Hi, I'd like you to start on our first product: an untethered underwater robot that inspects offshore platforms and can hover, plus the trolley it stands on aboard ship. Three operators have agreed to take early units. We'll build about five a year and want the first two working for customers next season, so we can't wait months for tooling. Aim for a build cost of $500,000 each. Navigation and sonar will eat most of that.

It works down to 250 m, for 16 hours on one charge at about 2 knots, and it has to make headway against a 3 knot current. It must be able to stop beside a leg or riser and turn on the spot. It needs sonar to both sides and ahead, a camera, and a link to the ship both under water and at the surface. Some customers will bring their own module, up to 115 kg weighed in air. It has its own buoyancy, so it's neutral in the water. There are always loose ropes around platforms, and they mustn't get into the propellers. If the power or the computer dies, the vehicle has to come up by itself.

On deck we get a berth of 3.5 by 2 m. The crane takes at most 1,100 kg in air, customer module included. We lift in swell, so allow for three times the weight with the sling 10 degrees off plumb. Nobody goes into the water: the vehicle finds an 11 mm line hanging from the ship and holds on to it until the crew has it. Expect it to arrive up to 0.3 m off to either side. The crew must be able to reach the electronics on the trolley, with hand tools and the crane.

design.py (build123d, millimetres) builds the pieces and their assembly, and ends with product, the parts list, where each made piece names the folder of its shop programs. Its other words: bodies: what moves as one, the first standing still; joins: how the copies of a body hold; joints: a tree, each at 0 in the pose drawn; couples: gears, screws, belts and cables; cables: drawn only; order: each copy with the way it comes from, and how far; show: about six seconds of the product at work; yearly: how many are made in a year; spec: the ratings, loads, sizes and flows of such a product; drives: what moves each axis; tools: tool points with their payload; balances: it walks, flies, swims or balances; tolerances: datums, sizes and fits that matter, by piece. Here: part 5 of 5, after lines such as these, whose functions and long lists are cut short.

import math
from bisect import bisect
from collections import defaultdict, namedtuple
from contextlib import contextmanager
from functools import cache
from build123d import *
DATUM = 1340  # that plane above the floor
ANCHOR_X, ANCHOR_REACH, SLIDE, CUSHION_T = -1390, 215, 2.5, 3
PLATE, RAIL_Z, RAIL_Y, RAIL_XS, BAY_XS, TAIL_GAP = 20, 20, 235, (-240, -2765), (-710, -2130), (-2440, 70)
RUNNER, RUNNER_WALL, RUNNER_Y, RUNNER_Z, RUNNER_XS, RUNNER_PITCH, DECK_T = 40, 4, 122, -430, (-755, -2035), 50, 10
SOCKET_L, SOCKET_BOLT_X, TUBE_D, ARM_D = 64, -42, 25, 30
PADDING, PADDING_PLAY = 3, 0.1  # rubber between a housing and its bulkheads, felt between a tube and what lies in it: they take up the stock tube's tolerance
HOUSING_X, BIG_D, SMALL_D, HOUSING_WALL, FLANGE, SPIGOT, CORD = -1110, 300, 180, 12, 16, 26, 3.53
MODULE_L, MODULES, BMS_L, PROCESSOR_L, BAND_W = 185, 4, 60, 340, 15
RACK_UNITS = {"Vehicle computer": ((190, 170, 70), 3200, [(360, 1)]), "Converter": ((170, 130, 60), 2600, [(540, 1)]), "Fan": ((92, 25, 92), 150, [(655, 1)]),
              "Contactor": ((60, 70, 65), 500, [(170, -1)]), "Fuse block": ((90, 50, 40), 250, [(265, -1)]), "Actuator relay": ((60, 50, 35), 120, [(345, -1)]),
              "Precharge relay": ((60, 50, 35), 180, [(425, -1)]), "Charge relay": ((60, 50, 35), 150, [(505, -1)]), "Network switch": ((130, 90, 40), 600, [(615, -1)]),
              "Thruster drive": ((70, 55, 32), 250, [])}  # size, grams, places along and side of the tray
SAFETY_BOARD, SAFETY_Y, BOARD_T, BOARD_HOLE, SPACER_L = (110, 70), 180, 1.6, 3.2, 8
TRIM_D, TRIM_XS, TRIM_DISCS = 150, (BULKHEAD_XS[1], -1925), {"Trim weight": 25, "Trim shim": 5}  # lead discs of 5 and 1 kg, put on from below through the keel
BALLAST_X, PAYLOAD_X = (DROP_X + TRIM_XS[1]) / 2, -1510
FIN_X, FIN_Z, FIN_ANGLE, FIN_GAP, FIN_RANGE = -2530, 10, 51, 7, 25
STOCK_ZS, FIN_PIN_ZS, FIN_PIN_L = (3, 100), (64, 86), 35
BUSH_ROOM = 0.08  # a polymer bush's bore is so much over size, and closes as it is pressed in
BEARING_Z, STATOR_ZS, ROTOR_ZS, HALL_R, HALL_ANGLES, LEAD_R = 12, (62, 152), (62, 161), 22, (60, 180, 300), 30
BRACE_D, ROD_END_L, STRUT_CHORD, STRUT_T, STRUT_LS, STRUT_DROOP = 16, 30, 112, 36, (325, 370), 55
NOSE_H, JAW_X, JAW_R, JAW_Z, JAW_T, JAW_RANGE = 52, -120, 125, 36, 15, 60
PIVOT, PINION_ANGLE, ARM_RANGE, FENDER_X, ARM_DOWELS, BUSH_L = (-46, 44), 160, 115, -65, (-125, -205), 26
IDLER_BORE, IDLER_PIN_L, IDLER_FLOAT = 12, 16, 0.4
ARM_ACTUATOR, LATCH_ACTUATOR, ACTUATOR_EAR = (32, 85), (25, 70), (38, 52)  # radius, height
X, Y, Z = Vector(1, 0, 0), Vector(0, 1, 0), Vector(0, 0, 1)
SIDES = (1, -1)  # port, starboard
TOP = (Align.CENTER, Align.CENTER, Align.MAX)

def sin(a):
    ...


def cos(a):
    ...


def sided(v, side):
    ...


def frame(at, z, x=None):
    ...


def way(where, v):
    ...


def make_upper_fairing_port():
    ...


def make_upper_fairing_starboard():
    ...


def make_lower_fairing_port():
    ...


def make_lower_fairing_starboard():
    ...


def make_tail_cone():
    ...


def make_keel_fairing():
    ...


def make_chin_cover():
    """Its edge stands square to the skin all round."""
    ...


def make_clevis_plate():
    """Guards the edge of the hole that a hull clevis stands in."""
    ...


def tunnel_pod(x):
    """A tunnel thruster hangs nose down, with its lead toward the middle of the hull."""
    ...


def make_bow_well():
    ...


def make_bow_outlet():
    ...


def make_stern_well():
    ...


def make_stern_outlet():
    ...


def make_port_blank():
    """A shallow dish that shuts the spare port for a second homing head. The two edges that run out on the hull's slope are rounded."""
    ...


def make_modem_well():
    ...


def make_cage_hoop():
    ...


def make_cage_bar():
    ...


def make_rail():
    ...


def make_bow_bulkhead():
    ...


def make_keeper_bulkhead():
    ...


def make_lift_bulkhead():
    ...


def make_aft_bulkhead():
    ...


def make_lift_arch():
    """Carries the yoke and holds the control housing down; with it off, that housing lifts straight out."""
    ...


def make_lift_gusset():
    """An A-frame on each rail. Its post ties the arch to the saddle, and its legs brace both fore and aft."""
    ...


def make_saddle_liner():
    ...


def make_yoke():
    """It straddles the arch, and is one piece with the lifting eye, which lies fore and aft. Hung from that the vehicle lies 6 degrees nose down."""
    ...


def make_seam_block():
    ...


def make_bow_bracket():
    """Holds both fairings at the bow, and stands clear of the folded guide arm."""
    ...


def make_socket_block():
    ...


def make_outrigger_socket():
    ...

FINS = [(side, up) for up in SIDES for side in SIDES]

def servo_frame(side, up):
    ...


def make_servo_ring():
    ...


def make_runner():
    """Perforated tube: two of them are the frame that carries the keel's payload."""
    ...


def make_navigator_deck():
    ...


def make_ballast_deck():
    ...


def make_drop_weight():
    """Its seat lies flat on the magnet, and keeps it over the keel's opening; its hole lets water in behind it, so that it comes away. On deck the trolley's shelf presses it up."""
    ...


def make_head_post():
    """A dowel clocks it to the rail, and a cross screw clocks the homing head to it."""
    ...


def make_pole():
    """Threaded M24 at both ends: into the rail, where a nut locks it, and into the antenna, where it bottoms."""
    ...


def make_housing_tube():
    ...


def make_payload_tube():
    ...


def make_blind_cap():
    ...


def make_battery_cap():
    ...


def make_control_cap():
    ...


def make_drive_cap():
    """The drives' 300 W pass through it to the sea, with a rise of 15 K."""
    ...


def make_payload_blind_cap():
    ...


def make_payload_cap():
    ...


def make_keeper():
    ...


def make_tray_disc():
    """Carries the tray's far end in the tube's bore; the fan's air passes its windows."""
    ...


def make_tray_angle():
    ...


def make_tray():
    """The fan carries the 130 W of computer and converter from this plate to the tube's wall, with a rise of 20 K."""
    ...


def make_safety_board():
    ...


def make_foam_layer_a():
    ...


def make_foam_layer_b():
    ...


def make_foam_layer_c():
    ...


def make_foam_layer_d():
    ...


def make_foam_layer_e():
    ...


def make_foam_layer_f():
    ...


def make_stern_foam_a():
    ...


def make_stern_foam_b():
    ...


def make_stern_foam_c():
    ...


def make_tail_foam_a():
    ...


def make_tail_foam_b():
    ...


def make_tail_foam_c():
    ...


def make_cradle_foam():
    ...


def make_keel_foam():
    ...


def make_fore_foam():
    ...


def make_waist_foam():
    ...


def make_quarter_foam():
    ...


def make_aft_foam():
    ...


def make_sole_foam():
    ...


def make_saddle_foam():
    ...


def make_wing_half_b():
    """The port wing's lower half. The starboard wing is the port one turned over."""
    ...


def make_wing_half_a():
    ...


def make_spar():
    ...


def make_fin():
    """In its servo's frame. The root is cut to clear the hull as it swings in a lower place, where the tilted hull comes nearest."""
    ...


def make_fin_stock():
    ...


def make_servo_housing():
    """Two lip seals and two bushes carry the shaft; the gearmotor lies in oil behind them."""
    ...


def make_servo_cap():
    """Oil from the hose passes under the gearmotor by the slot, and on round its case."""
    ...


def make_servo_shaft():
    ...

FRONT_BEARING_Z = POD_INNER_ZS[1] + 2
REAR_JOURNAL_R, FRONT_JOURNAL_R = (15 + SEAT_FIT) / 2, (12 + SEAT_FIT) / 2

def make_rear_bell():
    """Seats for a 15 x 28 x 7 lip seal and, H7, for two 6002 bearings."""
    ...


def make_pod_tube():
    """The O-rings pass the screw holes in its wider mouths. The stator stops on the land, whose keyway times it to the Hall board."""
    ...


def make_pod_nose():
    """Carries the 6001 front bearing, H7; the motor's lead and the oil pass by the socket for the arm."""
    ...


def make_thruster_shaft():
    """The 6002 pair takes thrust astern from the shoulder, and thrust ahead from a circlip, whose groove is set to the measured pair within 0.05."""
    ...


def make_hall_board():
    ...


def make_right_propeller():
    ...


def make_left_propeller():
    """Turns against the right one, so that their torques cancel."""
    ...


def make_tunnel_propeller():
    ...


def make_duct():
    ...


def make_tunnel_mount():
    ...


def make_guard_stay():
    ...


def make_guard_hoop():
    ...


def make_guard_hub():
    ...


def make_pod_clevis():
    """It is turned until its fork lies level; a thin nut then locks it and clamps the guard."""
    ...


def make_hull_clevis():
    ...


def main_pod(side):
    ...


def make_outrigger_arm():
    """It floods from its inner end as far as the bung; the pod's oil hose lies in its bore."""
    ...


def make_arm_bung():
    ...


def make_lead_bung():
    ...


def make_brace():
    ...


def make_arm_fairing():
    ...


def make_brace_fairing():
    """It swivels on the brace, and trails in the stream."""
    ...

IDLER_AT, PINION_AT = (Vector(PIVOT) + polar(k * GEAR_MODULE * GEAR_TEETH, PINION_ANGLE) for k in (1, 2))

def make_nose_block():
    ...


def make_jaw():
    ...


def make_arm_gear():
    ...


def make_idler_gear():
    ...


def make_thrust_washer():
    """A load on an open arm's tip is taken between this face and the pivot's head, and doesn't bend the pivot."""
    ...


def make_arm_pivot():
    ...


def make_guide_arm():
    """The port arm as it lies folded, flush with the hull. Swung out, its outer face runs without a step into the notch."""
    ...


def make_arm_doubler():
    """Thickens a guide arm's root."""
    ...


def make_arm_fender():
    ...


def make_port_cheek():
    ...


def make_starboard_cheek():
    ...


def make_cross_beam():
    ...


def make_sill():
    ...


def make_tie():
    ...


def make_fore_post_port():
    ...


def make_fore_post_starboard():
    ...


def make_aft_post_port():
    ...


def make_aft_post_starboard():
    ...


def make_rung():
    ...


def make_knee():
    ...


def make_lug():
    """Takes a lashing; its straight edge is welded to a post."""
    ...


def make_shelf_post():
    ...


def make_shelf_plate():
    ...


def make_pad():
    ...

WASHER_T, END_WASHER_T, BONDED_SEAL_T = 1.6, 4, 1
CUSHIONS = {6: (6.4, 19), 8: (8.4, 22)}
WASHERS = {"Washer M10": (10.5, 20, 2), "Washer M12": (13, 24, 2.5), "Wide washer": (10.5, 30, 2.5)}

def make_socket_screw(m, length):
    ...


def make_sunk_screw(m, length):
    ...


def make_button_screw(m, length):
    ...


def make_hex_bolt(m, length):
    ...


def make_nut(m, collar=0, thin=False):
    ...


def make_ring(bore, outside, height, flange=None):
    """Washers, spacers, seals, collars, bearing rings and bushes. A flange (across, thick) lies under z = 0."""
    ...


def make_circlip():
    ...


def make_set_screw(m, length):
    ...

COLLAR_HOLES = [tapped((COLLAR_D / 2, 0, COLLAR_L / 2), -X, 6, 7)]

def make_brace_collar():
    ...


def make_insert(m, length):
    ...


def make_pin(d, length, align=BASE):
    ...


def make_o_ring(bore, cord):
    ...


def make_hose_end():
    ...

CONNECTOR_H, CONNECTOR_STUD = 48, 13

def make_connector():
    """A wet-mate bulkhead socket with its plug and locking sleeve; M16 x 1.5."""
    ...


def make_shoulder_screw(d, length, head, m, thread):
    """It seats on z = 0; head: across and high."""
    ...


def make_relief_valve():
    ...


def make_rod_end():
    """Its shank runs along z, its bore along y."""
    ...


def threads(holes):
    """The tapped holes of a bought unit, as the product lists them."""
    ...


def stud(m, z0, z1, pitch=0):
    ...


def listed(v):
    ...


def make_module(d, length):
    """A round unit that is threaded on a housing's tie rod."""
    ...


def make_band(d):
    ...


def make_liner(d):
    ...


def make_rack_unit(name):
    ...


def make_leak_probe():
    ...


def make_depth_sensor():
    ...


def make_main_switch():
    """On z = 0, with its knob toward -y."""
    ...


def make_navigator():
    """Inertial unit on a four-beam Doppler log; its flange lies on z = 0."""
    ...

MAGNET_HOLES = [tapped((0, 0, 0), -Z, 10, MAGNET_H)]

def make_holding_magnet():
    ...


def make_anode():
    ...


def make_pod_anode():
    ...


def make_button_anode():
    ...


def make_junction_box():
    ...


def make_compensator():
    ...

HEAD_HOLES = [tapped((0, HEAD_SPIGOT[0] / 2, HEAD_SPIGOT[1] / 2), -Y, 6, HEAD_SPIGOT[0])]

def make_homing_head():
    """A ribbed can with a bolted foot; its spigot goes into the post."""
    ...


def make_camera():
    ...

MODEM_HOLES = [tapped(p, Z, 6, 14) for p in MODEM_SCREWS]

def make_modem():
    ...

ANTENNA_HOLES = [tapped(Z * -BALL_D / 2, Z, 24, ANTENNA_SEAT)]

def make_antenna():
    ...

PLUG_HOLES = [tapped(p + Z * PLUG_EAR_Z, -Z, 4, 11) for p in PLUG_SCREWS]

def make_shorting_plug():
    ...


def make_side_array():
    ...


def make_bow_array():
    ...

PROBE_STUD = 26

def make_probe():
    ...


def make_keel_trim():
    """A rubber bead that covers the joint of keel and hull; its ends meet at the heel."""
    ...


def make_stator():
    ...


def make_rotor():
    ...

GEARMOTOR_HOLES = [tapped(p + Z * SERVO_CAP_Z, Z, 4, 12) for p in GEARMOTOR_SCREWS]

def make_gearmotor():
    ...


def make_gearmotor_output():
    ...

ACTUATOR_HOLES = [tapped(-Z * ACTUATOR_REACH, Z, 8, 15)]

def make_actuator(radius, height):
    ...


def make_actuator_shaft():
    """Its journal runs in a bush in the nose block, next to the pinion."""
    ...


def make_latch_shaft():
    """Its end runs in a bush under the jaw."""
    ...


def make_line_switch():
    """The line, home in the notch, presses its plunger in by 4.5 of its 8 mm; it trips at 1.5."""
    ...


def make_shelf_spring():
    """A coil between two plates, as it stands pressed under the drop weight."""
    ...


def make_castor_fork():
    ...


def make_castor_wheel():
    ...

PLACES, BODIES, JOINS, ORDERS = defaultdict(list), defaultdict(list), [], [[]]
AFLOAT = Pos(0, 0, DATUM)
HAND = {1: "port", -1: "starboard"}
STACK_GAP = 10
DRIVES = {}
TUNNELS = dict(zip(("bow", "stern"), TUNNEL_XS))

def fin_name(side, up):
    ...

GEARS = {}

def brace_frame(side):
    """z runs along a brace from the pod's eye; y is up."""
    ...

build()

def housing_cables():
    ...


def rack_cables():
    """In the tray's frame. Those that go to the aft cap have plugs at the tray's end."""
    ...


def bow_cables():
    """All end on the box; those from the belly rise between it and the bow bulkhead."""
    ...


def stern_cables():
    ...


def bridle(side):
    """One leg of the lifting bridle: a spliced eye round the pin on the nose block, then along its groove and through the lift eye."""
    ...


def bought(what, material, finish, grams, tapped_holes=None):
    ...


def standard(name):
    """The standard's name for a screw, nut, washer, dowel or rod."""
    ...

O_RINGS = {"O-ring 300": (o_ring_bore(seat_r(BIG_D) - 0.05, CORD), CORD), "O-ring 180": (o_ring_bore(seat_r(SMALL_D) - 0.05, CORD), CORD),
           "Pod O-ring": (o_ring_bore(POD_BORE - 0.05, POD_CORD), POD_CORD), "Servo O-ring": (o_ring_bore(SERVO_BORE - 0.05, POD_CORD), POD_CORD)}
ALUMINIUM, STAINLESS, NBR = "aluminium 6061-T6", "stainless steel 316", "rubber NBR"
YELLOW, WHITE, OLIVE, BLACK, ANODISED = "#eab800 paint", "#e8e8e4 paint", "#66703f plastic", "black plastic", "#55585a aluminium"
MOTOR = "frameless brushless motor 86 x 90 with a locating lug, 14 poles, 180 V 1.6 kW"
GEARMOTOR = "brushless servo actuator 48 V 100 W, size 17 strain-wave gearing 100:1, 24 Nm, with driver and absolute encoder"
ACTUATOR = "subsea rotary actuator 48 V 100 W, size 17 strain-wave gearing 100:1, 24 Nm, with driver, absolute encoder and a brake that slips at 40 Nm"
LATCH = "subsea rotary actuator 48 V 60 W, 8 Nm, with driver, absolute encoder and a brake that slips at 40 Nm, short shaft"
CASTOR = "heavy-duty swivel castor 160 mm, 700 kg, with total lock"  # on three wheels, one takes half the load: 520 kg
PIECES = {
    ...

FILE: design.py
    **{f"Bearing {size} {ring}": {"bought": f"BEARING {size}"} for size in (6001, 6002) for ring in ("inner", "outer")},
    "Fin pin": standard(f"Set screw M6x{FIN_PIN_L}"),
    "Hose end": bought("crimped hose end M10 x 1 for 10 x 7 hose, bore 6", STAINLESS, "stainless steel", 16, stud(10, 0, -9, 1)),
    "Oil plug": bought("taper plug DIN 906 M8 x 1, A4", STAINLESS, "stainless steel", 2.5, stud(8, 0, -8, 1)),
    **{f"Cushioned washer M{m}": bought(f"washer {bore} x {across_it} x {CUSHION_T}, EPDM with a stainless face", "rubber EPDM", "stainless steel", m / 2) for m, (bore, across_it) in CUSHIONS.items()},
    **{f"Liner {d}": bought(f"rubber strip {PLATE} x {PADDING}, round a {d} tube", "rubber EPDM", "black rubber", d / 4) for d in (BIG_D, SMALL_D)},
    "Saddle liner": bought(f"rubber strip {PLATE} x {PADDING}, half round a {BIG_D} tube", "rubber EPDM", "black rubber", BIG_D / 8),
    **{f"Felt band {d}": bought(f"self-adhesive felt strip {BAND_W} x {PADDING}, inside a {d} tube", "felt", "#8a8a86 plastic", d / 25) for d in (BIG_D, SMALL_D)},
    "Connector": bought("wet-mate bulkhead connector with plug, M16 x 1.5, 600 V 50 A", STAINLESS, BLACK, 190, stud(16, 0, -CONNECTOR_STUD, 1.5)),
    "Shelf spring": bought("spring mount 100 mm high when free, 8 N/mm, with an M12 stud, stainless", STAINLESS, "stainless steel", 900, stud(12, 0, -14)),
    "Bridle pin": bought("shoulder screw ISO 7379 16 x 30, A4", STAINLESS, "stainless steel", 100, stud(12, 0, -18)),
    "Idler pin": bought("shoulder screw ISO 7379 12 x 16, A4", STAINLESS, "stainless steel", 40, stud(10, 0, -16)),
    "Relief valve": bought("pressure relief valve with vacuum port, M16 x 1.5, opens at 0.7 bar", STAINLESS, "stainless steel", 70, stud(16, 0, -CONNECTOR_STUD, 1.5)),
    "Rod end": bought("rod end, male M10, stainless", STAINLESS, "stainless steel", 60, stud(10, 16, ROD_END_L + 18)),
    "Brace collar": bought("shaft collar DIN 705 A 16", STAINLESS, "stainless steel", 38, threads(COLLAR_HOLES)),
    "Foam sleeve": bought("spacer 10.5 x 30 x 10", "PA6", "white plastic", 7),
    "End washer": bought("thick washer DIN 7349 8.4", STAINLESS, "stainless steel", 9),
    "Propeller washer": bought("thick washer DIN 7349 10.5", STAINLESS, "stainless steel", 13),
    "Wide washer": bought("wide washer ISO 7093 10.5", STAINLESS, "stainless steel", 12),
    "Bonded seal": bought("bonded seal 4.1 x 7.2 x 1", STAINLESS, "stainless steel", 0.2),
    "Board spacer": bought("spacer 3.2 x 6 x 8", "PA6", "white plastic", 0.2),
    "Rod sleeve": bought("spacer 13 x 30 x 10", "PA6", "white plastic", 7),
    "Shaft circlip": {**bought("retaining ring DIN 471 15 x 1", "spring steel", "blackened steel", 0.7), "flexible": True},
    "Shaft seal": bought("lip seal 15 x 28 x 7, FKM", "rubber FKM", "black rubber", 5),
    "Servo seal": bought("lip seal 25 x 35 x 7, FKM", "rubber FKM", "black rubber", 6),
    "Servo bush": bought("polymer plain bearing 25 x 28 x 20", "acetal (POM)", BLACK, 4),
    "Servo thrust bush": bought("polymer flanged bearing 25 x 28 x 21.5", "acetal (POM)", BLACK, 5),
    "Pivot bush": bought("polymer flanged bearing 18 x 20 x 26", "acetal (POM)", BLACK, 3),
    "Latch bush": bought("polymer plain bearing 12 x 14 x 15", "acetal (POM)", BLACK, 1),
    "Keel trim": bought("edge trim, round bead 15 mm", "rubber EPDM", "black rubber", 800),
    "Stator": bought(MOTOR, "electrical steel M270-35A", "copper", 2300),
    "Rotor": bought(MOTOR, "steel C45", "steel", 1200),
    "Gearmotor": bought(GEARMOTOR, "steel C45", BLACK, 700, threads(GEARMOTOR_HOLES)),
    "Gearmotor output": bought(GEARMOTOR, "steel C45", "steel", 60),
    "Actuator": bought(ACTUATOR, "titanium grade 2", BLACK, 1050),
    "Actuator shaft": bought(ACTUATOR, STAINLESS, "stainless steel", 130, threads(ACTUATOR_HOLES)),
    "Latch actuator": bought(LATCH, "titanium grade 2", BLACK, 520),
    "Latch shaft": bought(LATCH, STAINLESS, "stainless steel", 85),
    "Line switch": bought("subsea plunger switch 24 V 1 A, on its bracket", STAINLESS, "#55585a steel", 160),
    "Leak probe": bought("leak probe 5 V", "FR4", "green", 2),
    "Battery module": bought("lithium-ion module 45 V 50 Ah, with protection and thermistors", "ABS", "#2d5fa8 plastic", 19500),
    "Battery monitor": bought("battery monitor with 40 A fuse, contactor, precharge, wake input and insulation monitor, 180 V", "ABS", BLACK, 2400),
    "Sonar processor": bought("sonar processor 24 V 60 W", ALUMINIUM, BLACK, 6500),
    **{name: bought(what, ALUMINIUM, BLACK, RACK_UNITS[name][1]) for name, what in
       zip(RACK_UNITS, ("computer 24 V 45 W", "isolated converter 180 V to 48 V 15 A and 24 V 10 A", "fan 92 mm, 24 V 3 W", "DC contactor 450 V 100 A, coil 24 V",
                        "fuse block 250 V DC, with fuses of 10, 10 and 4 A", "DC relay 60 V 30 A, coil 24 V", "precharge relay 450 V with a resistor of 47 ohms 50 W, coil 24 V",
                        "DC relay 450 V 15 A with a blocking diode, coil 24 V", "Ethernet switch 24 V 6 W", "conduction-cooled brushless motor drive 250 V 12 A, 25 A peak"))},
    "Depth sensor": bought("pressure transmitter 40 bar, 24 V, with a contact that closes at 29 bar, M16 x 1.5", "titanium grade 2", "#55585a steel", 80, stud(16, 0, -CONNECTOR_STUD, 1.5)),
    "Main switch": bought("subsea rotary switch 24 V 2 A, with detents", "acetal (POM)", BLACK, 180),
    "Navigator": bought("inertial navigator with Doppler log, 24 V 22 W", "titanium grade 2", "#3a3d40 aluminium", 19000),
    "Holding magnet": bought("subsea holding magnet 100 mm, 24 V 6 W, 900 N", "mild steel S235", BLACK, 2900, threads(MAGNET_HOLES)),
    **{name: bought(f"lead trim disc {t // 5} kg, coated", "lead", "dark grey paint", 200 * t) for name, t in TRIM_DISCS.items()},
    "Anode": bought("zinc disc anode 80 mm", "zinc", "zinc", 680),
    "Pod anode": bought("zinc cap anode M12", "zinc", "zinc", 140, stud(12, 0, -18)),
    "Button anode": bought("zinc button anode M8", "zinc", "zinc", 50, stud(8, 0, -12)),
    "Junction box": bought("oil-filled junction box, 16 ways, with hose ends and wet-mate sockets", "acetal (POM)", BLACK, 2300),
    "Compensator": bought("oil compensator 0.4 l, 0.5 bar, with a filling valve", "acetal (POM)", BLACK, 900, stud(8, 0, -16)),
    "Homing head": bought("acoustic homing head 24 V 10 W", ALUMINIUM, BLACK, 4800, threads(HEAD_HOLES)),
    "Camera": bought("subsea camera 24 V 5 W", ALUMINIUM, BLACK, 900),
    "Modem": bought("acoustic modem 24 V 20 W", ALUMINIUM, BLACK, 1300, threads(MODEM_HOLES)),
    "Antenna": bought("satellite and radio antenna in a 150 mm ball, with a coaxial plug in the middle of its thread", "ASA", "#6f7477 plastic", 900, threads(ANTENNA_HOLES)),
    "Shorting plug": bought("shorting plug in a charging socket with a pilot contact, 250 V 10 A", "acetal (POM)", "white plastic", 140, threads(PLUG_HOLES)),
    "Side array": bought("side-scan sonar array 1260 mm", "PVC", BLACK, 3200),
    "Bow array": bought("forward sonar array 330 mm", "PVC", BLACK, 600),
    "Probe": bought("conductivity and temperature probe M16", "titanium grade 2", "#55585a steel", 240, stud(16, 0, PROBE_STUD)),
    "Castor fork": bought(CASTOR, "steel DC01", "zinc steel", 2100),
    "Castor wheel": bought(CASTOR, "PA6", BLACK, 1100),
}


def hinge(name, where, limits=None, **more):
    return {"name": name, "type": "hinge", "on": "hull", "moves": name, "at": listed((AFLOAT * where).position), "axis": listed(way(where, Z)), **({"range": limits} if limits else {}), **more}


def drive(name, rated, peak, speed, **more):
    return {"joint": name, "by": list(DRIVES[name]), "rated": rated, "peak": peak, "speed": speed, **more}


PODS = {**{HAND[side] + " thruster": main_pod(side) for side in SIDES}, **{end + " thruster": tunnel_pod(x) for end, x in TUNNELS.items()}}
ARMS = [HAND[side] + " guide arm" for side in SIDES]
FIN_NAMES = [fin_name(*fin) for fin in FINS]


def working(turns, dive, steer, arms, jaw):
    """One move of the show."""
    fins = {fin_name(side, up): side * dive + up * steer for side, up in FINS}
    return {**{name: turns * (-1 if name == "port thruster" else 1) for name in PODS}, **fins, **{name: arms for name in ARMS}, "jaw": jaw}


if __name__ == "__main__":
    assembly = Compound(children=[
        *[at * piece for piece in [make_runner()] for at in PLACES["Runner"]],  # Runner
        *[at * piece for piece in [make_keeper_bulkhead()] for at in PLACES["Keeper bulkhead"]],  # Keeper bulkhead
        *[at * piece for piece in [make_lift_bulkhead()] for at in PLACES["Lift bulkhead"]],  # Lift bulkhead
        *[at * piece for piece in [make_liner(SMALL_D)] for at in PLACES["Liner 180"]],  # Liner 180
        *[at * piece for piece in [make_liner(BIG_D)] for at in PLACES["Liner 300"]],  # Liner 300
        *[at * piece for piece in [make_saddle_liner()] for at in PLACES["Saddle liner"]],  # Saddle liner
        *[at * piece for piece in [make_payload_blind_cap()] for at in PLACES["Payload blind cap"]],  # Payload blind cap
        *[at * piece for piece in [make_relief_valve()] for at in PLACES["Relief valve"]],  # Relief valve
        *[at * piece for piece in [make_ring(13, 30, STACK_GAP)] for at in PLACES["Rod sleeve"]],  # Rod sleeve
        *[at * piece for piece in [make_module(SMALL_D, PROCESSOR_L)] for at in PLACES["Sonar processor"]],  # Sonar processor
        *[at * piece for piece in [make_band(SMALL_D)] for at in PLACES["Felt band 180"]],  # Felt band 180
        *[at * piece for piece in [make_band(BIG_D)] for at in PLACES["Felt band 300"]],  # Felt band 300

        *[at * piece for piece in [make_payload_tube()] for at in PLACES["Payload tube"]],  # Payload tube
        *[at * piece for piece in [make_payload_cap()] for at in PLACES["Payload cap"]],  # Payload cap
        *[at * piece for piece in [make_connector()] for at in PLACES["Connector"]],  # Connector
        *[at * piece for piece in [make_aft_bulkhead()] for at in PLACES["Aft bulkhead"]],  # Aft bulkhead
        *[at * piece for piece in [make_blind_cap()] for at in PLACES["Blind cap"]],  # Blind cap
        *[at * piece for piece in [make_module(BIG_D, MODULE_L)] for at in PLACES["Battery module"]],  # Battery module
        *[at * piece for piece in [make_module(BIG_D, BMS_L)] for at in PLACES["Battery monitor"]],  # Battery monitor
        *[at * piece for piece in [make_housing_tube()] for at in PLACES["Housing tube"]],  # Housing tube
        *[at * piece for piece in [make_battery_cap()] for at in PLACES["Battery cap"]],  # Battery cap
        *[at * piece for piece in [make_control_cap()] for at in PLACES["Control cap"]],  # Control cap
        *[at * piece for piece in [make_drive_cap()] for at in PLACES["Drive cap"]],  # Drive cap
        *[at * piece for piece in [make_depth_sensor()] for at in PLACES["Depth sensor"]],  # Depth sensor
        *[at * piece for piece in [make_leak_probe()] for at in PLACES["Leak probe"]],  # Leak probe
        *[at * piece for piece in [make_tray_angle()] for at in PLACES["Tray angle"]],  # Tray angle
        *[at * piece for piece in [make_tray()] for at in PLACES["Tray"]],  # Tray
        *[at * piece for piece in [make_tray_disc()] for at in PLACES["Tray disc"]],  # Tray disc
        *[at * piece for piece in [make_rack_unit("Vehicle computer")] for at in PLACES["Vehicle computer"]],  # Vehicle computer
        *[at * piece for piece in [make_rack_unit("Converter")] for at in PLACES["Converter"]],  # Converter
        *[at * piece for piece in [make_rack_unit("Network switch")] for at in PLACES["Network switch"]],  # Network switch
        *[at * piece for piece in [make_rack_unit("Contactor")] for at in PLACES["Contactor"]],  # Contactor
        *[at * piece for piece in [make_rack_unit("Fuse block")] for at in PLACES["Fuse block"]],  # Fuse block
        *[at * piece for piece in [make_rack_unit("Actuator relay")] for at in PLACES["Actuator relay"]],  # Actuator relay
        *[at * piece for piece in [make_rack_unit("Precharge relay")] for at in PLACES["Precharge relay"]],  # Precharge relay
        *[at * piece for piece in [make_rack_unit("Charge relay")] for at in PLACES["Charge relay"]],  # Charge relay
        *[at * piece for piece in [make_rack_unit("Fan")] for at in PLACES["Fan"]],  # Fan
        *[at * piece for piece in [make_rack_unit("Thruster drive")] for at in PLACES["Thruster drive"]],  # Thruster drive
        *[at * piece for piece in [make_ring(3.2, 6, SPACER_L)] for at in PLACES["Board spacer"]],  # Board spacer
        *[at * piece for piece in [make_safety_board()] for at in PLACES["Safety board"]],  # Safety board
        *[at * piece for piece in [make_lift_arch()] for at in PLACES["Lift arch"]],  # Lift arch
        *[at * piece for piece in [make_lift_gusset()] for at in PLACES["Lift gusset"]],  # Lift gusset
        *[at * piece for piece in [make_keeper()] for at in PLACES["Keeper"]],  # Keeper
        *[at * piece for piece in [make_bow_bulkhead()] for at in PLACES["Bow bulkhead"]],  # Bow bulkhead
        *[at * piece for piece in [make_navigator_deck()] for at in PLACES["Navigator deck"]],  # Navigator deck
        *[at * piece for piece in [make_ballast_deck()] for at in PLACES["Ballast deck"]],  # Ballast deck
        *[at * piece for piece in [make_navigator()] for at in PLACES["Navigator"]],  # Navigator
        *[at * piece for piece in [make_holding_magnet()] for at in PLACES["Holding magnet"]],  # Holding magnet
        *[at * piece for piece in [make_anode()] for at in PLACES["Anode"]],  # Anode
        *[at * piece for piece in [make_keel_foam()] for at in PLACES["Keel foam"]],  # Keel foam
        *[at * piece for piece in [make_cradle_foam()] for at in PLACES["Cradle foam"]],  # Cradle foam
        *[at * piece for piece in [make_stern_foam_a()] for at in PLACES["Stern foam A"]],  # Stern foam A
        *[at * piece for piece in [make_stern_foam_b()] for at in PLACES["Stern foam B"]],  # Stern foam B
        *[at * piece for piece in [make_stern_foam_c()] for at in PLACES["Stern foam C"]],  # Stern foam C
        *[at * piece for piece in [make_aft_foam()] for at in PLACES["Aft foam"]],  # Aft foam
        *[at * piece for piece in [make_quarter_foam()] for at in PLACES["Quarter foam"]],  # Quarter foam
        *[at * piece for piece in [make_sole_foam()] for at in PLACES["Sole foam"]],  # Sole foam
        *[at * piece for piece in [make_saddle_foam()] for at in PLACES["Saddle foam"]],  # Saddle foam
        *[at * piece for piece in [make_waist_foam()] for at in PLACES["Waist foam"]],  # Waist foam
        *[at * piece for piece in [make_fore_foam()] for at in PLACES["Fore foam"]],  # Fore foam
        *[at * piece for piece in [make_ring(10.5, 30, 10)] for at in PLACES["Foam sleeve"]],  # Foam sleeve
        *[at * piece for piece in [make_ring(11, TRIM_D, TRIM_DISCS["Trim weight"])] for at in PLACES["Trim weight"]],  # Trim weight
        *[at * piece for piece in [make_ring(11, TRIM_D, TRIM_DISCS["Trim shim"])] for at in PLACES["Trim shim"]],  # Trim shim
        *[at * piece for piece in [make_rail()] for at in PLACES["Rail"]],  # Rail
        *[at * piece for piece in [make_yoke()] for at in PLACES["Yoke"]],  # Yoke
        *[at * piece for piece in [make_seam_block()] for at in PLACES["Seam block"]],  # Seam block
        *[at * piece for piece in [make_socket_block()] for at in PLACES["Socket block"]],  # Socket block
        *[at * piece for piece in [make_outrigger_socket()] for at in PLACES["Outrigger socket"]],  # Outrigger socket
        *[at * piece for piece in [make_bow_bracket()] for at in PLACES["Bow bracket"]],  # Bow bracket
        *[at * piece for piece in [make_servo_ring()] for at in PLACES["Servo ring"]],  # Servo ring
        *[at * piece for piece in [make_servo_housing()] for at in PLACES["Servo housing"]],  # Servo housing
        *[at * piece for piece in [make_ring(TUBE_D + BUSH_ROOM, 28.06, 20)] for at in PLACES["Servo bush"]],  # Servo bush
        *[at * piece for piece in [make_ring(TUBE_D + BUSH_ROOM, 28.06, 20, (35, 1.5))] for at in PLACES["Servo thrust bush"]],  # Servo thrust bush
        *[at * piece for piece in [make_ring(TUBE_D, 35, 7)] for at in PLACES["Servo seal"]],  # Servo seal
        *[at * piece for piece in [make_servo_shaft()] for at in PLACES["Servo shaft"]],  # Servo shaft
        *[at * piece for piece in [make_servo_cap()] for at in PLACES["Servo cap"]],  # Servo cap
        *[at * piece for piece in [make_gearmotor()] for at in PLACES["Gearmotor"]],  # Gearmotor
        *[at * piece for piece in [make_gearmotor_output()] for at in PLACES["Gearmotor output"]],  # Gearmotor output
        *[at * piece for piece in [make_ring(4.1, 7.2, BONDED_SEAL_T)] for at in PLACES["Bonded seal"]],  # Bonded seal
        *[at * piece for piece in [make_hose_end()] for at in PLACES["Hose end"]],  # Hose end
        *[at * piece for piece in [make_set_screw(8, 8)] for at in PLACES["Oil plug"]],  # Oil plug
        *[at * piece for piece in [make_rear_bell()] for at in PLACES["Rear bell"]],  # Rear bell
        *[at * piece for piece in [make_ring(15, 28, 7)] for at in PLACES["Shaft seal"]],  # Shaft seal
        *[at * piece for piece in [make_thruster_shaft()] for at in PLACES["Thruster shaft"]],  # Thruster shaft
        *[at * piece for piece in [make_circlip()] for at in PLACES["Shaft circlip"]],  # Shaft circlip
        *[at * piece for piece in [make_rotor()] for at in PLACES["Rotor"]],  # Rotor
        *[at * piece for piece in [make_pod_tube()] for at in PLACES["Pod tube"]],  # Pod tube
        *[at * piece for piece in [make_stator()] for at in PLACES["Stator"]],  # Stator
        *[at * piece for piece in [make_pod_nose()] for at in PLACES["Pod nose"]],  # Pod nose
        *[at * piece for piece in [make_hall_board()] for at in PLACES["Hall board"]],  # Hall board
        *[at * piece for piece in [make_lead_bung()] for at in PLACES["Lead bung"]],  # Lead bung
        *[at * piece for piece in [make_button_anode()] for at in PLACES["Button anode"]],  # Button anode
        *[at * piece for piece in [make_pod_anode()] for at in PLACES["Pod anode"]],  # Pod anode
        *[at * piece for piece in [make_tunnel_mount()] for at in PLACES["Tunnel mount"]],  # Tunnel mount
        *[at * piece for piece in [make_tunnel_propeller()] for at in PLACES["Tunnel propeller"]],  # Tunnel propeller
        *[at * piece for piece in [make_ring(10.5, 25, END_WASHER_T)] for at in PLACES["Propeller washer"]],  # Propeller washer
        *[at * piece for piece in [make_bow_well()] for at in PLACES["Bow well"]],  # Bow well
        *[at * piece for piece in [make_bow_outlet()] for at in PLACES["Bow outlet"]],  # Bow outlet
        *[at * piece for piece in [make_stern_well()] for at in PLACES["Stern well"]],  # Stern well
        *[at * piece for piece in [make_stern_outlet()] for at in PLACES["Stern outlet"]],  # Stern outlet
        *[at * piece for piece in [make_junction_box()] for at in PLACES["Junction box"]],  # Junction box
        *[at * piece for piece in [make_compensator()] for at in PLACES["Compensator"]],  # Compensator
        *[at * piece for piece in [make_main_switch()] for at in PLACES["Main switch"]],  # Main switch
        *[at * piece for piece in [make_head_post()] for at in PLACES["Head post"]],  # Head post
        *[at * piece for piece in [make_nose_block()] for at in PLACES["Nose block"]],  # Nose block
        *[at * piece for piece in [make_ring(18 + BUSH_ROOM, 20.08, BUSH_L - 1, (26, 1))] for at in PLACES["Pivot bush"]],  # Pivot bush
        *[at * piece for piece in [make_arm_pivot()] for at in PLACES["Arm pivot"]],  # Arm pivot
        *[at * piece for piece in [make_thrust_washer()] for at in PLACES["Thrust washer"]],  # Thrust washer
        *[at * piece for piece in [make_arm_gear()] for at in PLACES["Arm gear"]],  # Arm gear
        *[at * piece for piece in [make_idler_gear()] for at in PLACES["Idler gear"]],  # Idler gear
        *[at * piece for piece in [make_shoulder_screw(IDLER_BORE, IDLER_PIN_L, (18, 9), 10, 16)] for at in PLACES["Idler pin"]],  # Idler pin
        *[at * piece for piece in [make_actuator(*ARM_ACTUATOR)] for at in PLACES["Actuator"]],  # Actuator
        *[at * piece for piece in [make_actuator_shaft()] for at in PLACES["Actuator shaft"]],  # Actuator shaft
        *[at * piece for piece in [make_guide_arm()] for at in PLACES["Guide arm"]],  # Guide arm
        *[at * piece for piece in [make_arm_doubler()] for at in PLACES["Arm doubler"]],  # Arm doubler
        *[at * piece for piece in [make_arm_fender()] for at in PLACES["Arm fender"]],  # Arm fender
        *[at * piece for piece in [make_ring(8.4, 21, END_WASHER_T)] for at in PLACES["End washer"]],  # End washer
        *[at * piece for piece in [make_port_cheek()] for at in PLACES["Port cheek"]],  # Port cheek
        *[at * piece for piece in [make_shoulder_screw(16, 30, (24, 11), 12, 18)] for at in PLACES["Bridle pin"]],  # Bridle pin
        *[at * piece for piece in [make_starboard_cheek()] for at in PLACES["Starboard cheek"]],  # Starboard cheek
        *[at * piece for piece in [make_ring(12 + BUSH_ROOM, 14.08, 15)] for at in PLACES["Latch bush"]],  # Latch bush
        *[at * piece for piece in [make_jaw()] for at in PLACES["Jaw"]],  # Jaw
        *[at * piece for piece in [make_actuator(*LATCH_ACTUATOR)] for at in PLACES["Latch actuator"]],  # Latch actuator
        *[at * piece for piece in [make_latch_shaft()] for at in PLACES["Latch shaft"]],  # Latch shaft
        *[at * piece for piece in [make_line_switch()] for at in PLACES["Line switch"]],  # Line switch
        *[at * piece for piece in [make_keel_fairing()] for at in PLACES["Keel fairing"]],  # Keel fairing
        *[at * piece for piece in [make_probe()] for at in PLACES["Probe"]],  # Probe
        *[at * piece for piece in [make_lower_fairing_port()] for at in PLACES["Lower fairing port"]],  # Lower fairing port
        *[at * piece for piece in [make_port_blank()] for at in PLACES["Port blank"]],  # Port blank
        *[at * piece for piece in [make_lower_fairing_starboard()] for at in PLACES["Lower fairing starboard"]],  # Lower fairing starboard
        *[at * piece for piece in [make_keel_trim()] for at in PLACES["Keel trim"]],  # Keel trim
        *[at * piece for piece in [make_side_array()] for at in PLACES["Side array"]],  # Side array
        *[at * piece for piece in [make_bow_array()] for at in PLACES["Bow array"]],  # Bow array
        *[at * piece for piece in [make_drop_weight()] for at in PLACES["Drop weight"]],  # Drop weight
        *[at * piece for piece in [make_homing_head()] for at in PLACES["Homing head"]],  # Homing head
        *[at * piece for piece in [make_chin_cover()] for at in PLACES["Chin cover"]],  # Chin cover
        *[at * piece for piece in [make_camera()] for at in PLACES["Camera"]],  # Camera
        *[at * piece for piece in [make_tail_foam_a()] for at in PLACES["Tail foam A"]],  # Tail foam A
        *[at * piece for piece in [make_tail_foam_b()] for at in PLACES["Tail foam B"]],  # Tail foam B
        *[at * piece for piece in [make_tail_foam_c()] for at in PLACES["Tail foam C"]],  # Tail foam C
        *[at * piece for piece in [make_tail_cone()] for at in PLACES["Tail cone"]],  # Tail cone
        *[at * piece for piece in [make_duct()] for at in PLACES["Duct"]],  # Duct
        *[at * piece for piece in [make_left_propeller()] for at in PLACES["Left propeller"]],  # Left propeller
        *[at * piece for piece in [make_guard_hub()] for at in PLACES["Guard hub"]],  # Guard hub
        *[at * piece for piece in [make_guard_stay()] for at in PLACES["Guard stay"]],  # Guard stay
        *[at * piece for piece in [make_guard_hoop()] for at in PLACES["Guard hoop"]],  # Guard hoop
        *[at * piece for piece in [make_pod_clevis()] for at in PLACES["Pod clevis"]],  # Pod clevis
        *[at * piece for piece in [make_outrigger_arm()] for at in PLACES["Outrigger arm"]],  # Outrigger arm
        *[at * piece for piece in [make_arm_bung()] for at in PLACES["Arm bung"]],  # Arm bung
        *[at * piece for piece in [make_arm_fairing()] for at in PLACES["Arm fairing"]],  # Arm fairing
        *[at * piece for piece in [make_hull_clevis()] for at in PLACES["Hull clevis"]],  # Hull clevis
        *[at * piece for piece in [make_clevis_plate()] for at in PLACES["Clevis plate"]],  # Clevis plate
        *[at * piece for piece in [make_wing_half_a()] for at in PLACES["Wing half A"]],  # Wing half A
        *[at * piece for piece in [make_spar()] for at in PLACES["Spar"]],  # Spar
        *[at * piece for piece in [make_wing_half_b()] for at in PLACES["Wing half B"]],  # Wing half B
        *[at * piece for piece in [make_brace()] for at in PLACES["Brace"]],  # Brace
        *[at * piece for piece in [make_brace_fairing()] for at in PLACES["Brace fairing"]],  # Brace fairing
        *[at * piece for piece in [make_brace_collar()] for at in PLACES["Brace collar"]],  # Brace collar
        *[at * piece for piece in [make_rod_end()] for at in PLACES["Rod end"]],  # Rod end
        *[at * piece for piece in [make_right_propeller()] for at in PLACES["Right propeller"]],  # Right propeller
        *[at * piece for piece in [make_pole()] for at in PLACES["Pole"]],  # Pole
        *[at * piece for piece in [make_foam_layer_a()] for at in PLACES["Foam layer A"]],  # Foam layer A
        *[at * piece for piece in [make_foam_layer_b()] for at in PLACES["Foam layer B"]],  # Foam layer B
        *[at * piece for piece in [make_ring(*WASHERS["Wide washer"])] for at in PLACES["Wide washer"]],  # Wide washer
        *[at * piece for piece in [make_foam_layer_c()] for at in PLACES["Foam layer C"]],  # Foam layer C
        *[at * piece for piece in [make_foam_layer_d()] for at in PLACES["Foam layer D"]],  # Foam layer D
        *[at * piece for piece in [make_foam_layer_e()] for at in PLACES["Foam layer E"]],  # Foam layer E
        *[at * piece for piece in [make_foam_layer_f()] for at in PLACES["Foam layer F"]],  # Foam layer F
        *[at * piece for piece in [make_upper_fairing_starboard()] for at in PLACES["Upper fairing starboard"]],  # Upper fairing starboard
        *[at * piece for piece in [make_modem_well()] for at in PLACES["Modem well"]],  # Modem well
        *[at * piece for piece in [make_modem()] for at in PLACES["Modem"]],  # Modem
        *[at * piece for piece in [make_cage_bar()] for at in PLACES["Cage bar"]],  # Cage bar
        *[at * piece for piece in [make_cage_hoop()] for at in PLACES["Cage hoop"]],  # Cage hoop
        *[at * piece for piece in [make_shorting_plug()] for at in PLACES["Shorting plug"]],  # Shorting plug
        *[at * piece for piece in [make_upper_fairing_port()] for at in PLACES["Upper fairing port"]],  # Upper fairing port
        *[at * piece for piece in [make_fin_stock()] for at in PLACES["Fin stock"]],  # Fin stock
        *[at * piece for piece in [make_fin()] for at in PLACES["Fin"]],  # Fin
        *[at * piece for piece in [make_set_screw(6, FIN_PIN_L)] for at in PLACES["Fin pin"]],  # Fin pin
        *[at * piece for piece in [make_antenna()] for at in PLACES["Antenna"]],  # Antenna
        *[at * piece for piece in [make_tie()] for at in PLACES["Tie"]],  # Tie
        *[at * piece for piece in [make_sill()] for at in PLACES["Sill"]],  # Sill
        *[at * piece for piece in [make_cross_beam()] for at in PLACES["Cross beam"]],  # Cross beam
        *[at * piece for piece in [make_fore_post_port()] for at in PLACES["Fore post port"]],  # Fore post port
        *[at * piece for piece in [make_aft_post_port()] for at in PLACES["Aft post port"]],  # Aft post port
        *[at * piece for piece in [make_rung()] for at in PLACES["Rung"]],  # Rung
        *[at * piece for piece in [make_knee()] for at in PLACES["Knee"]],  # Knee
        *[at * piece for piece in [make_lug()] for at in PLACES["Lug"]],  # Lug
        *[at * piece for piece in [make_shelf_post()] for at in PLACES["Shelf post"]],  # Shelf post
        *[at * piece for piece in [make_shelf_plate()] for at in PLACES["Shelf plate"]],  # Shelf plate
        *[at * piece for piece in [make_shelf_spring()] for at in PLACES["Shelf spring"]],  # Shelf spring
        *[at * piece for piece in [make_pad()] for at in PLACES["Pad"]],  # Pad
        *[at * piece for piece in [make_fore_post_starboard()] for at in PLACES["Fore post starboard"]],  # Fore post starboard
        *[at * piece for piece in [make_aft_post_starboard()] for at in PLACES["Aft post starboard"]],  # Aft post starboard
        *[at * piece for piece in [make_castor_fork()] for at in PLACES["Castor fork"]],  # Castor fork
        *[at * piece for piece in [make_castor_wheel()] for at in PLACES["Castor wheel"]],  # Castor wheel
        *[at * piece for piece in [make_ring(12, 17.1, 8)] for at in PLACES["Bearing 6001 inner"]],  # Bearing 6001 inner
        *[at * piece for piece in [make_ring(17.2, 28, 8)] for at in PLACES["Bearing 6001 outer"]],  # Bearing 6001 outer
        *[at * piece for piece in [make_ring(15, 20.4, 9)] for at in PLACES["Bearing 6002 inner"]],  # Bearing 6002 inner
        *[at * piece for piece in [make_ring(20.5, 32, 9)] for at in PLACES["Bearing 6002 outer"]],  # Bearing 6002 outer
        *[at * piece for piece in [make_button_screw(5, 12)] for at in PLACES["Button screw M5x12"]],  # Button screw M5x12
        *[at * piece for piece in [make_button_screw(6, 30)] for at in PLACES["Button screw M6x30"]],  # Button screw M6x30
        *[at * piece for piece in [make_button_screw(8, 30)] for at in PLACES["Button screw M8x30"]],  # Button screw M8x30
        *[at * piece for piece in [make_ring(*CUSHIONS[6], CUSHION_T)] for at in PLACES["Cushioned washer M6"]],  # Cushioned washer M6
        *[at * piece for piece in [make_ring(*CUSHIONS[8], CUSHION_T)] for at in PLACES["Cushioned washer M8"]],  # Cushioned washer M8
        *[at * piece for piece in [make_pin(4, 16)] for at in PLACES["Dowel 4x16"]],  # Dowel 4x16
        *[at * piece for piece in [make_pin(5, 30)] for at in PLACES["Dowel 5x30"]],  # Dowel 5x30
        *[at * piece for piece in [make_pin(6, 20)] for at in PLACES["Dowel 6x20"]],  # Dowel 6x20
        *[at * piece for piece in [make_pin(8, 60)] for at in PLACES["Dowel 8x60"]],  # Dowel 8x60
        *[at * piece for piece in [make_pin(10, 200, TOP)] for at in PLACES["Foam rod M10x200"]],  # Foam rod M10x200
        *[at * piece for piece in [make_pin(10, 1300, TOP)] for at in PLACES["Foam rod M10x1300"]],  # Foam rod M10x1300
        *[at * piece for piece in [make_hex_bolt(10, 30)] for at in PLACES["Hex bolt M10x30"]],  # Hex bolt M10x30
        *[at * piece for piece in [make_hex_bolt(10, 45)] for at in PLACES["Hex bolt M10x45"]],  # Hex bolt M10x45
        *[at * piece for piece in [make_insert(4, 8)] for at in PLACES["Insert M4x8"]],  # Insert M4x8
        *[at * piece for piece in [make_insert(6, 12)] for at in PLACES["Insert M6x12"]],  # Insert M6x12
        *[at * piece for piece in [make_insert(8, 16)] for at in PLACES["Insert M8x16"]],  # Insert M8x16
        *[at * piece for piece in [make_nut(10, 3)] for at in PLACES["Lock nut M10"]],  # Lock nut M10
        *[at * piece for piece in [make_nut(12, 3.6)] for at in PLACES["Lock nut M12"]],  # Lock nut M12
        *[at * piece for piece in [make_nut(10)] for at in PLACES["Nut M10"]],  # Nut M10
        *[at * piece for piece in [make_o_ring(*O_RINGS["O-ring 180"])] for at in PLACES["O-ring 180"]],  # O-ring 180
        *[at * piece for piece in [make_o_ring(*O_RINGS["O-ring 300"])] for at in PLACES["O-ring 300"]],  # O-ring 300
        *[at * piece for piece in [make_o_ring(*O_RINGS["Pod O-ring"])] for at in PLACES["Pod O-ring"]],  # Pod O-ring
        *[at * piece for piece in [make_o_ring(*O_RINGS["Servo O-ring"])] for at in PLACES["Servo O-ring"]],  # Servo O-ring
        *[at * piece for piece in [make_set_screw(6, 6)] for at in PLACES["Set screw M6x6"]],  # Set screw M6x6
        *[at * piece for piece in [make_socket_screw(3, 16)] for at in PLACES["Socket screw M3x16"]],  # Socket screw M3x16
        *[at * piece for piece in [make_socket_screw(4, 8)] for at in PLACES["Socket screw M4x8"]],  # Socket screw M4x8
        *[at * piece for piece in [make_socket_screw(4, 12)] for at in PLACES["Socket screw M4x12"]],  # Socket screw M4x12
        *[at * piece for piece in [make_socket_screw(4, 16)] for at in PLACES["Socket screw M4x16"]],  # Socket screw M4x16
        *[at * piece for piece in [make_socket_screw(4, 30)] for at in PLACES["Socket screw M4x30"]],  # Socket screw M4x30
        *[at * piece for piece in [make_socket_screw(5, 16)] for at in PLACES["Socket screw M5x16"]],  # Socket screw M5x16
        *[at * piece for piece in [make_socket_screw(5, 30)] for at in PLACES["Socket screw M5x30"]],  # Socket screw M5x30
        *[at * piece for piece in [make_socket_screw(6, 12)] for at in PLACES["Socket screw M6x12"]],  # Socket screw M6x12
        *[at * piece for piece in [make_socket_screw(6, 16)] for at in PLACES["Socket screw M6x16"]],  # Socket screw M6x16
        *[at * piece for piece in [make_socket_screw(6, 20)] for at in PLACES["Socket screw M6x20"]],  # Socket screw M6x20
        *[at * piece for piece in [make_socket_screw(6, 25)] for at in PLACES["Socket screw M6x25"]],  # Socket screw M6x25
        *[at * piece for piece in [make_socket_screw(6, 30)] for at in PLACES["Socket screw M6x30"]],  # Socket screw M6x30
        *[at * piece for piece in [make_socket_screw(6, 35)] for at in PLACES["Socket screw M6x35"]],  # Socket screw M6x35
        *[at * piece for piece in [make_socket_screw(6, 45)] for at in PLACES["Socket screw M6x45"]],  # Socket screw M6x45
        *[at * piece for piece in [make_socket_screw(6, 75)] for at in PLACES["Socket screw M6x75"]],  # Socket screw M6x75
        *[at * piece for piece in [make_socket_screw(8, 14)] for at in PLACES["Socket screw M8x14"]],  # Socket screw M8x14
        *[at * piece for piece in [make_socket_screw(8, 16)] for at in PLACES["Socket screw M8x16"]],  # Socket screw M8x16
        *[at * piece for piece in [make_socket_screw(8, 20)] for at in PLACES["Socket screw M8x20"]],  # Socket screw M8x20
        *[at * piece for piece in [make_socket_screw(8, 35)] for at in PLACES["Socket screw M8x35"]],  # Socket screw M8x35
        *[at * piece for piece in [make_socket_screw(8, 40)] for at in PLACES["Socket screw M8x40"]],  # Socket screw M8x40
        *[at * piece for piece in [make_socket_screw(8, 45)] for at in PLACES["Socket screw M8x45"]],  # Socket screw M8x45
        *[at * piece for piece in [make_socket_screw(8, 70)] for at in PLACES["Socket screw M8x70"]],  # Socket screw M8x70
        *[at * piece for piece in [make_socket_screw(10, 25)] for at in PLACES["Socket screw M10x25"]],  # Socket screw M10x25
        *[at * piece for piece in [make_socket_screw(10, 40)] for at in PLACES["Socket screw M10x40"]],  # Socket screw M10x40
        *[at * piece for piece in [make_sunk_screw(4, 12)] for at in PLACES["Sunk screw M4x12"]],  # Sunk screw M4x12
        *[at * piece for piece in [make_sunk_screw(4, 20)] for at in PLACES["Sunk screw M4x20"]],  # Sunk screw M4x20
        *[at * piece for piece in [make_sunk_screw(6, 16)] for at in PLACES["Sunk screw M6x16"]],  # Sunk screw M6x16
        *[at * piece for piece in [make_sunk_screw(6, 20)] for at in PLACES["Sunk screw M6x20"]],  # Sunk screw M6x20
        *[at * piece for piece in [make_sunk_screw(6, 25)] for at in PLACES["Sunk screw M6x25"]],  # Sunk screw M6x25
        *[at * piece for piece in [make_sunk_screw(6, 30)] for at in PLACES["Sunk screw M6x30"]],  # Sunk screw M6x30
        *[at * piece for piece in [make_sunk_screw(8, 30)] for at in PLACES["Sunk screw M8x30"]],  # Sunk screw M8x30
        *[at * piece for piece in [make_sunk_screw(10, 65)] for at in PLACES["Sunk screw M10x65"]],  # Sunk screw M10x65
        *[at * piece for piece in [make_nut(10, thin=True)] for at in PLACES["Thin nut M10"]],  # Thin nut M10
        *[at * piece for piece in [make_nut(12, thin=True)] for at in PLACES["Thin nut M12"]],  # Thin nut M12
        *[at * piece for piece in [make_nut(16, thin=True)] for at in PLACES["Thin nut M16"]],  # Thin nut M16
        *[at * piece for piece in [make_nut(24, thin=True)] for at in PLACES["Thin nut M24"]],  # Thin nut M24
        *[at * piece for piece in [make_pin(12, 390, TOP)] for at in PLACES["Tie rod M12x390"]],  # Tie rod M12x390
        *[at * piece for piece in [make_pin(12, 850, TOP)] for at in PLACES["Tie rod M12x850"]],  # Tie rod M12x850
        *[at * piece for piece in [make_pin(10, 90, TOP)] for at in PLACES["Trim rod M10x90"]],  # Trim rod M10x90
        *[at * piece for piece in [make_pin(10, 135, TOP)] for at in PLACES["Trim rod M10x135"]],  # Trim rod M10x135
        *[at * piece for piece in [make_ring(6.4, 12, WASHER_T)] for at in PLACES["Washer M6"]],  # Washer M6
        *[at * piece for piece in [make_ring(*WASHERS["Washer M10"])] for at in PLACES["Washer M10"]],  # Washer M10
        *[at * piece for piece in [make_ring(*WASHERS["Washer M12"])] for at in PLACES["Washer M12"]],  # Washer M12
    ])

product = {
    "name": "Hovering inspection AUV on its deck trolley",
    "yearly": 5,
    "pieces": PIECES,
    "bodies": dict(BODIES),
    "joins": JOINS,  # screws in tapped holes, and the clevises' studs, are set with threadlocker
    "joints": [
        *(hinge(name, where) for name, where in PODS.items()),
        *(hinge(fin_name(*fin), servo_frame(*fin), [-FIN_RANGE, FIN_RANGE]) for fin in FINS),
        *(hinge(HAND[side] + " guide arm", frame(sided(PIVOT, side), -side * Z), [0, ARM_RANGE]) for side in SIDES),
        *(hinge(HAND[side] + gear, frame(sided(at, side), -side * Z)) for side in SIDES for gear, at in ((" idler", IDLER_AT), (" pinion", PINION_AT))),
        hinge("jaw", Pos(JAW_X, 0, JAW_Z), [0, JAW_RANGE]),
        *(hinge(HAND[side] + " brace fairing", brace_frame(side), slack=True) for side in SIDES),
    ],
    "couples": [{"follows": HAND[side] + follower, "drive": HAND[side] + leader, "ratio": -1, "between": [GEARS[side][k + 1], GEARS[side][k]]}
                for side in SIDES for k, (follower, leader) in enumerate(((" idler", " guide arm"), (" pinion", " idler")))],
    "drives": [*(drive(name, 10, 20, 9000) for name in PODS), *(drive(name, 24, 40, 30) for name in FIN_NAMES), *(drive(name, 24, 36, 60, brake=True) for name in ARMS),
               drive("jaw", 8, 12, 200, brake=True)],
    # a payload is weighed in air. It is a keel module that its own foam makes neutral; it bolts to the runners under the centre of gravity, in place of the shallow keel
    "tools": [{"on": "Runner-1", "at": [PAYLOAD_X, RUNNER_Y, DATUM + RUNNER_Z], "payload_kg": 115}],
    "balances": True,  # it swims
    "cables": [*housing_cables(), *rack_cables(), *bow_cables(), *stern_cables(), *bridle(1), *bridle(-1)],
    "tolerances": {"Thruster shaft": {"features": [{"at": [r, 0, z + 4], "size": "js6", "ra": 0.8} for r, z in ((REAR_JOURNAL_R, BEARING_Z), (FRONT_JOURNAL_R, FRONT_BEARING_Z))]}},
    "order": ORDERS[0],
    "show": [{"move": working(720, FIN_RANGE, 0, ARM_RANGE, JAW_RANGE), "seconds": 2, "steady": True},
             {"move": working(1440, 0, -FIN_RANGE, ARM_RANGE, 0), "seconds": 2, "steady": True},
             {"move": working(2160, 0, 0, 0, 0), "seconds": 2, "steady": True}],
    "spec": {"size": [3000, None, None], "grams": 950000 + 80000, "volts": 180, "run_hours": 16,  # grams: the vehicle, and an estimate for the trolley
             "loads": [{"joint": ARMS[0], "newton_metres": 40}, {"joint": FIN_NAMES[0], "newton_metres": 40}, {"joint": "port thruster", "newton_metres": 20},
                       {"on": "Left propeller-1", "newtons": 550, "way": [1, 0, 0]}, {"on": "Yoke-1", "newtons": 2 * 9320, "way": listed((sin(10), 0, cos(10)))}]},
}
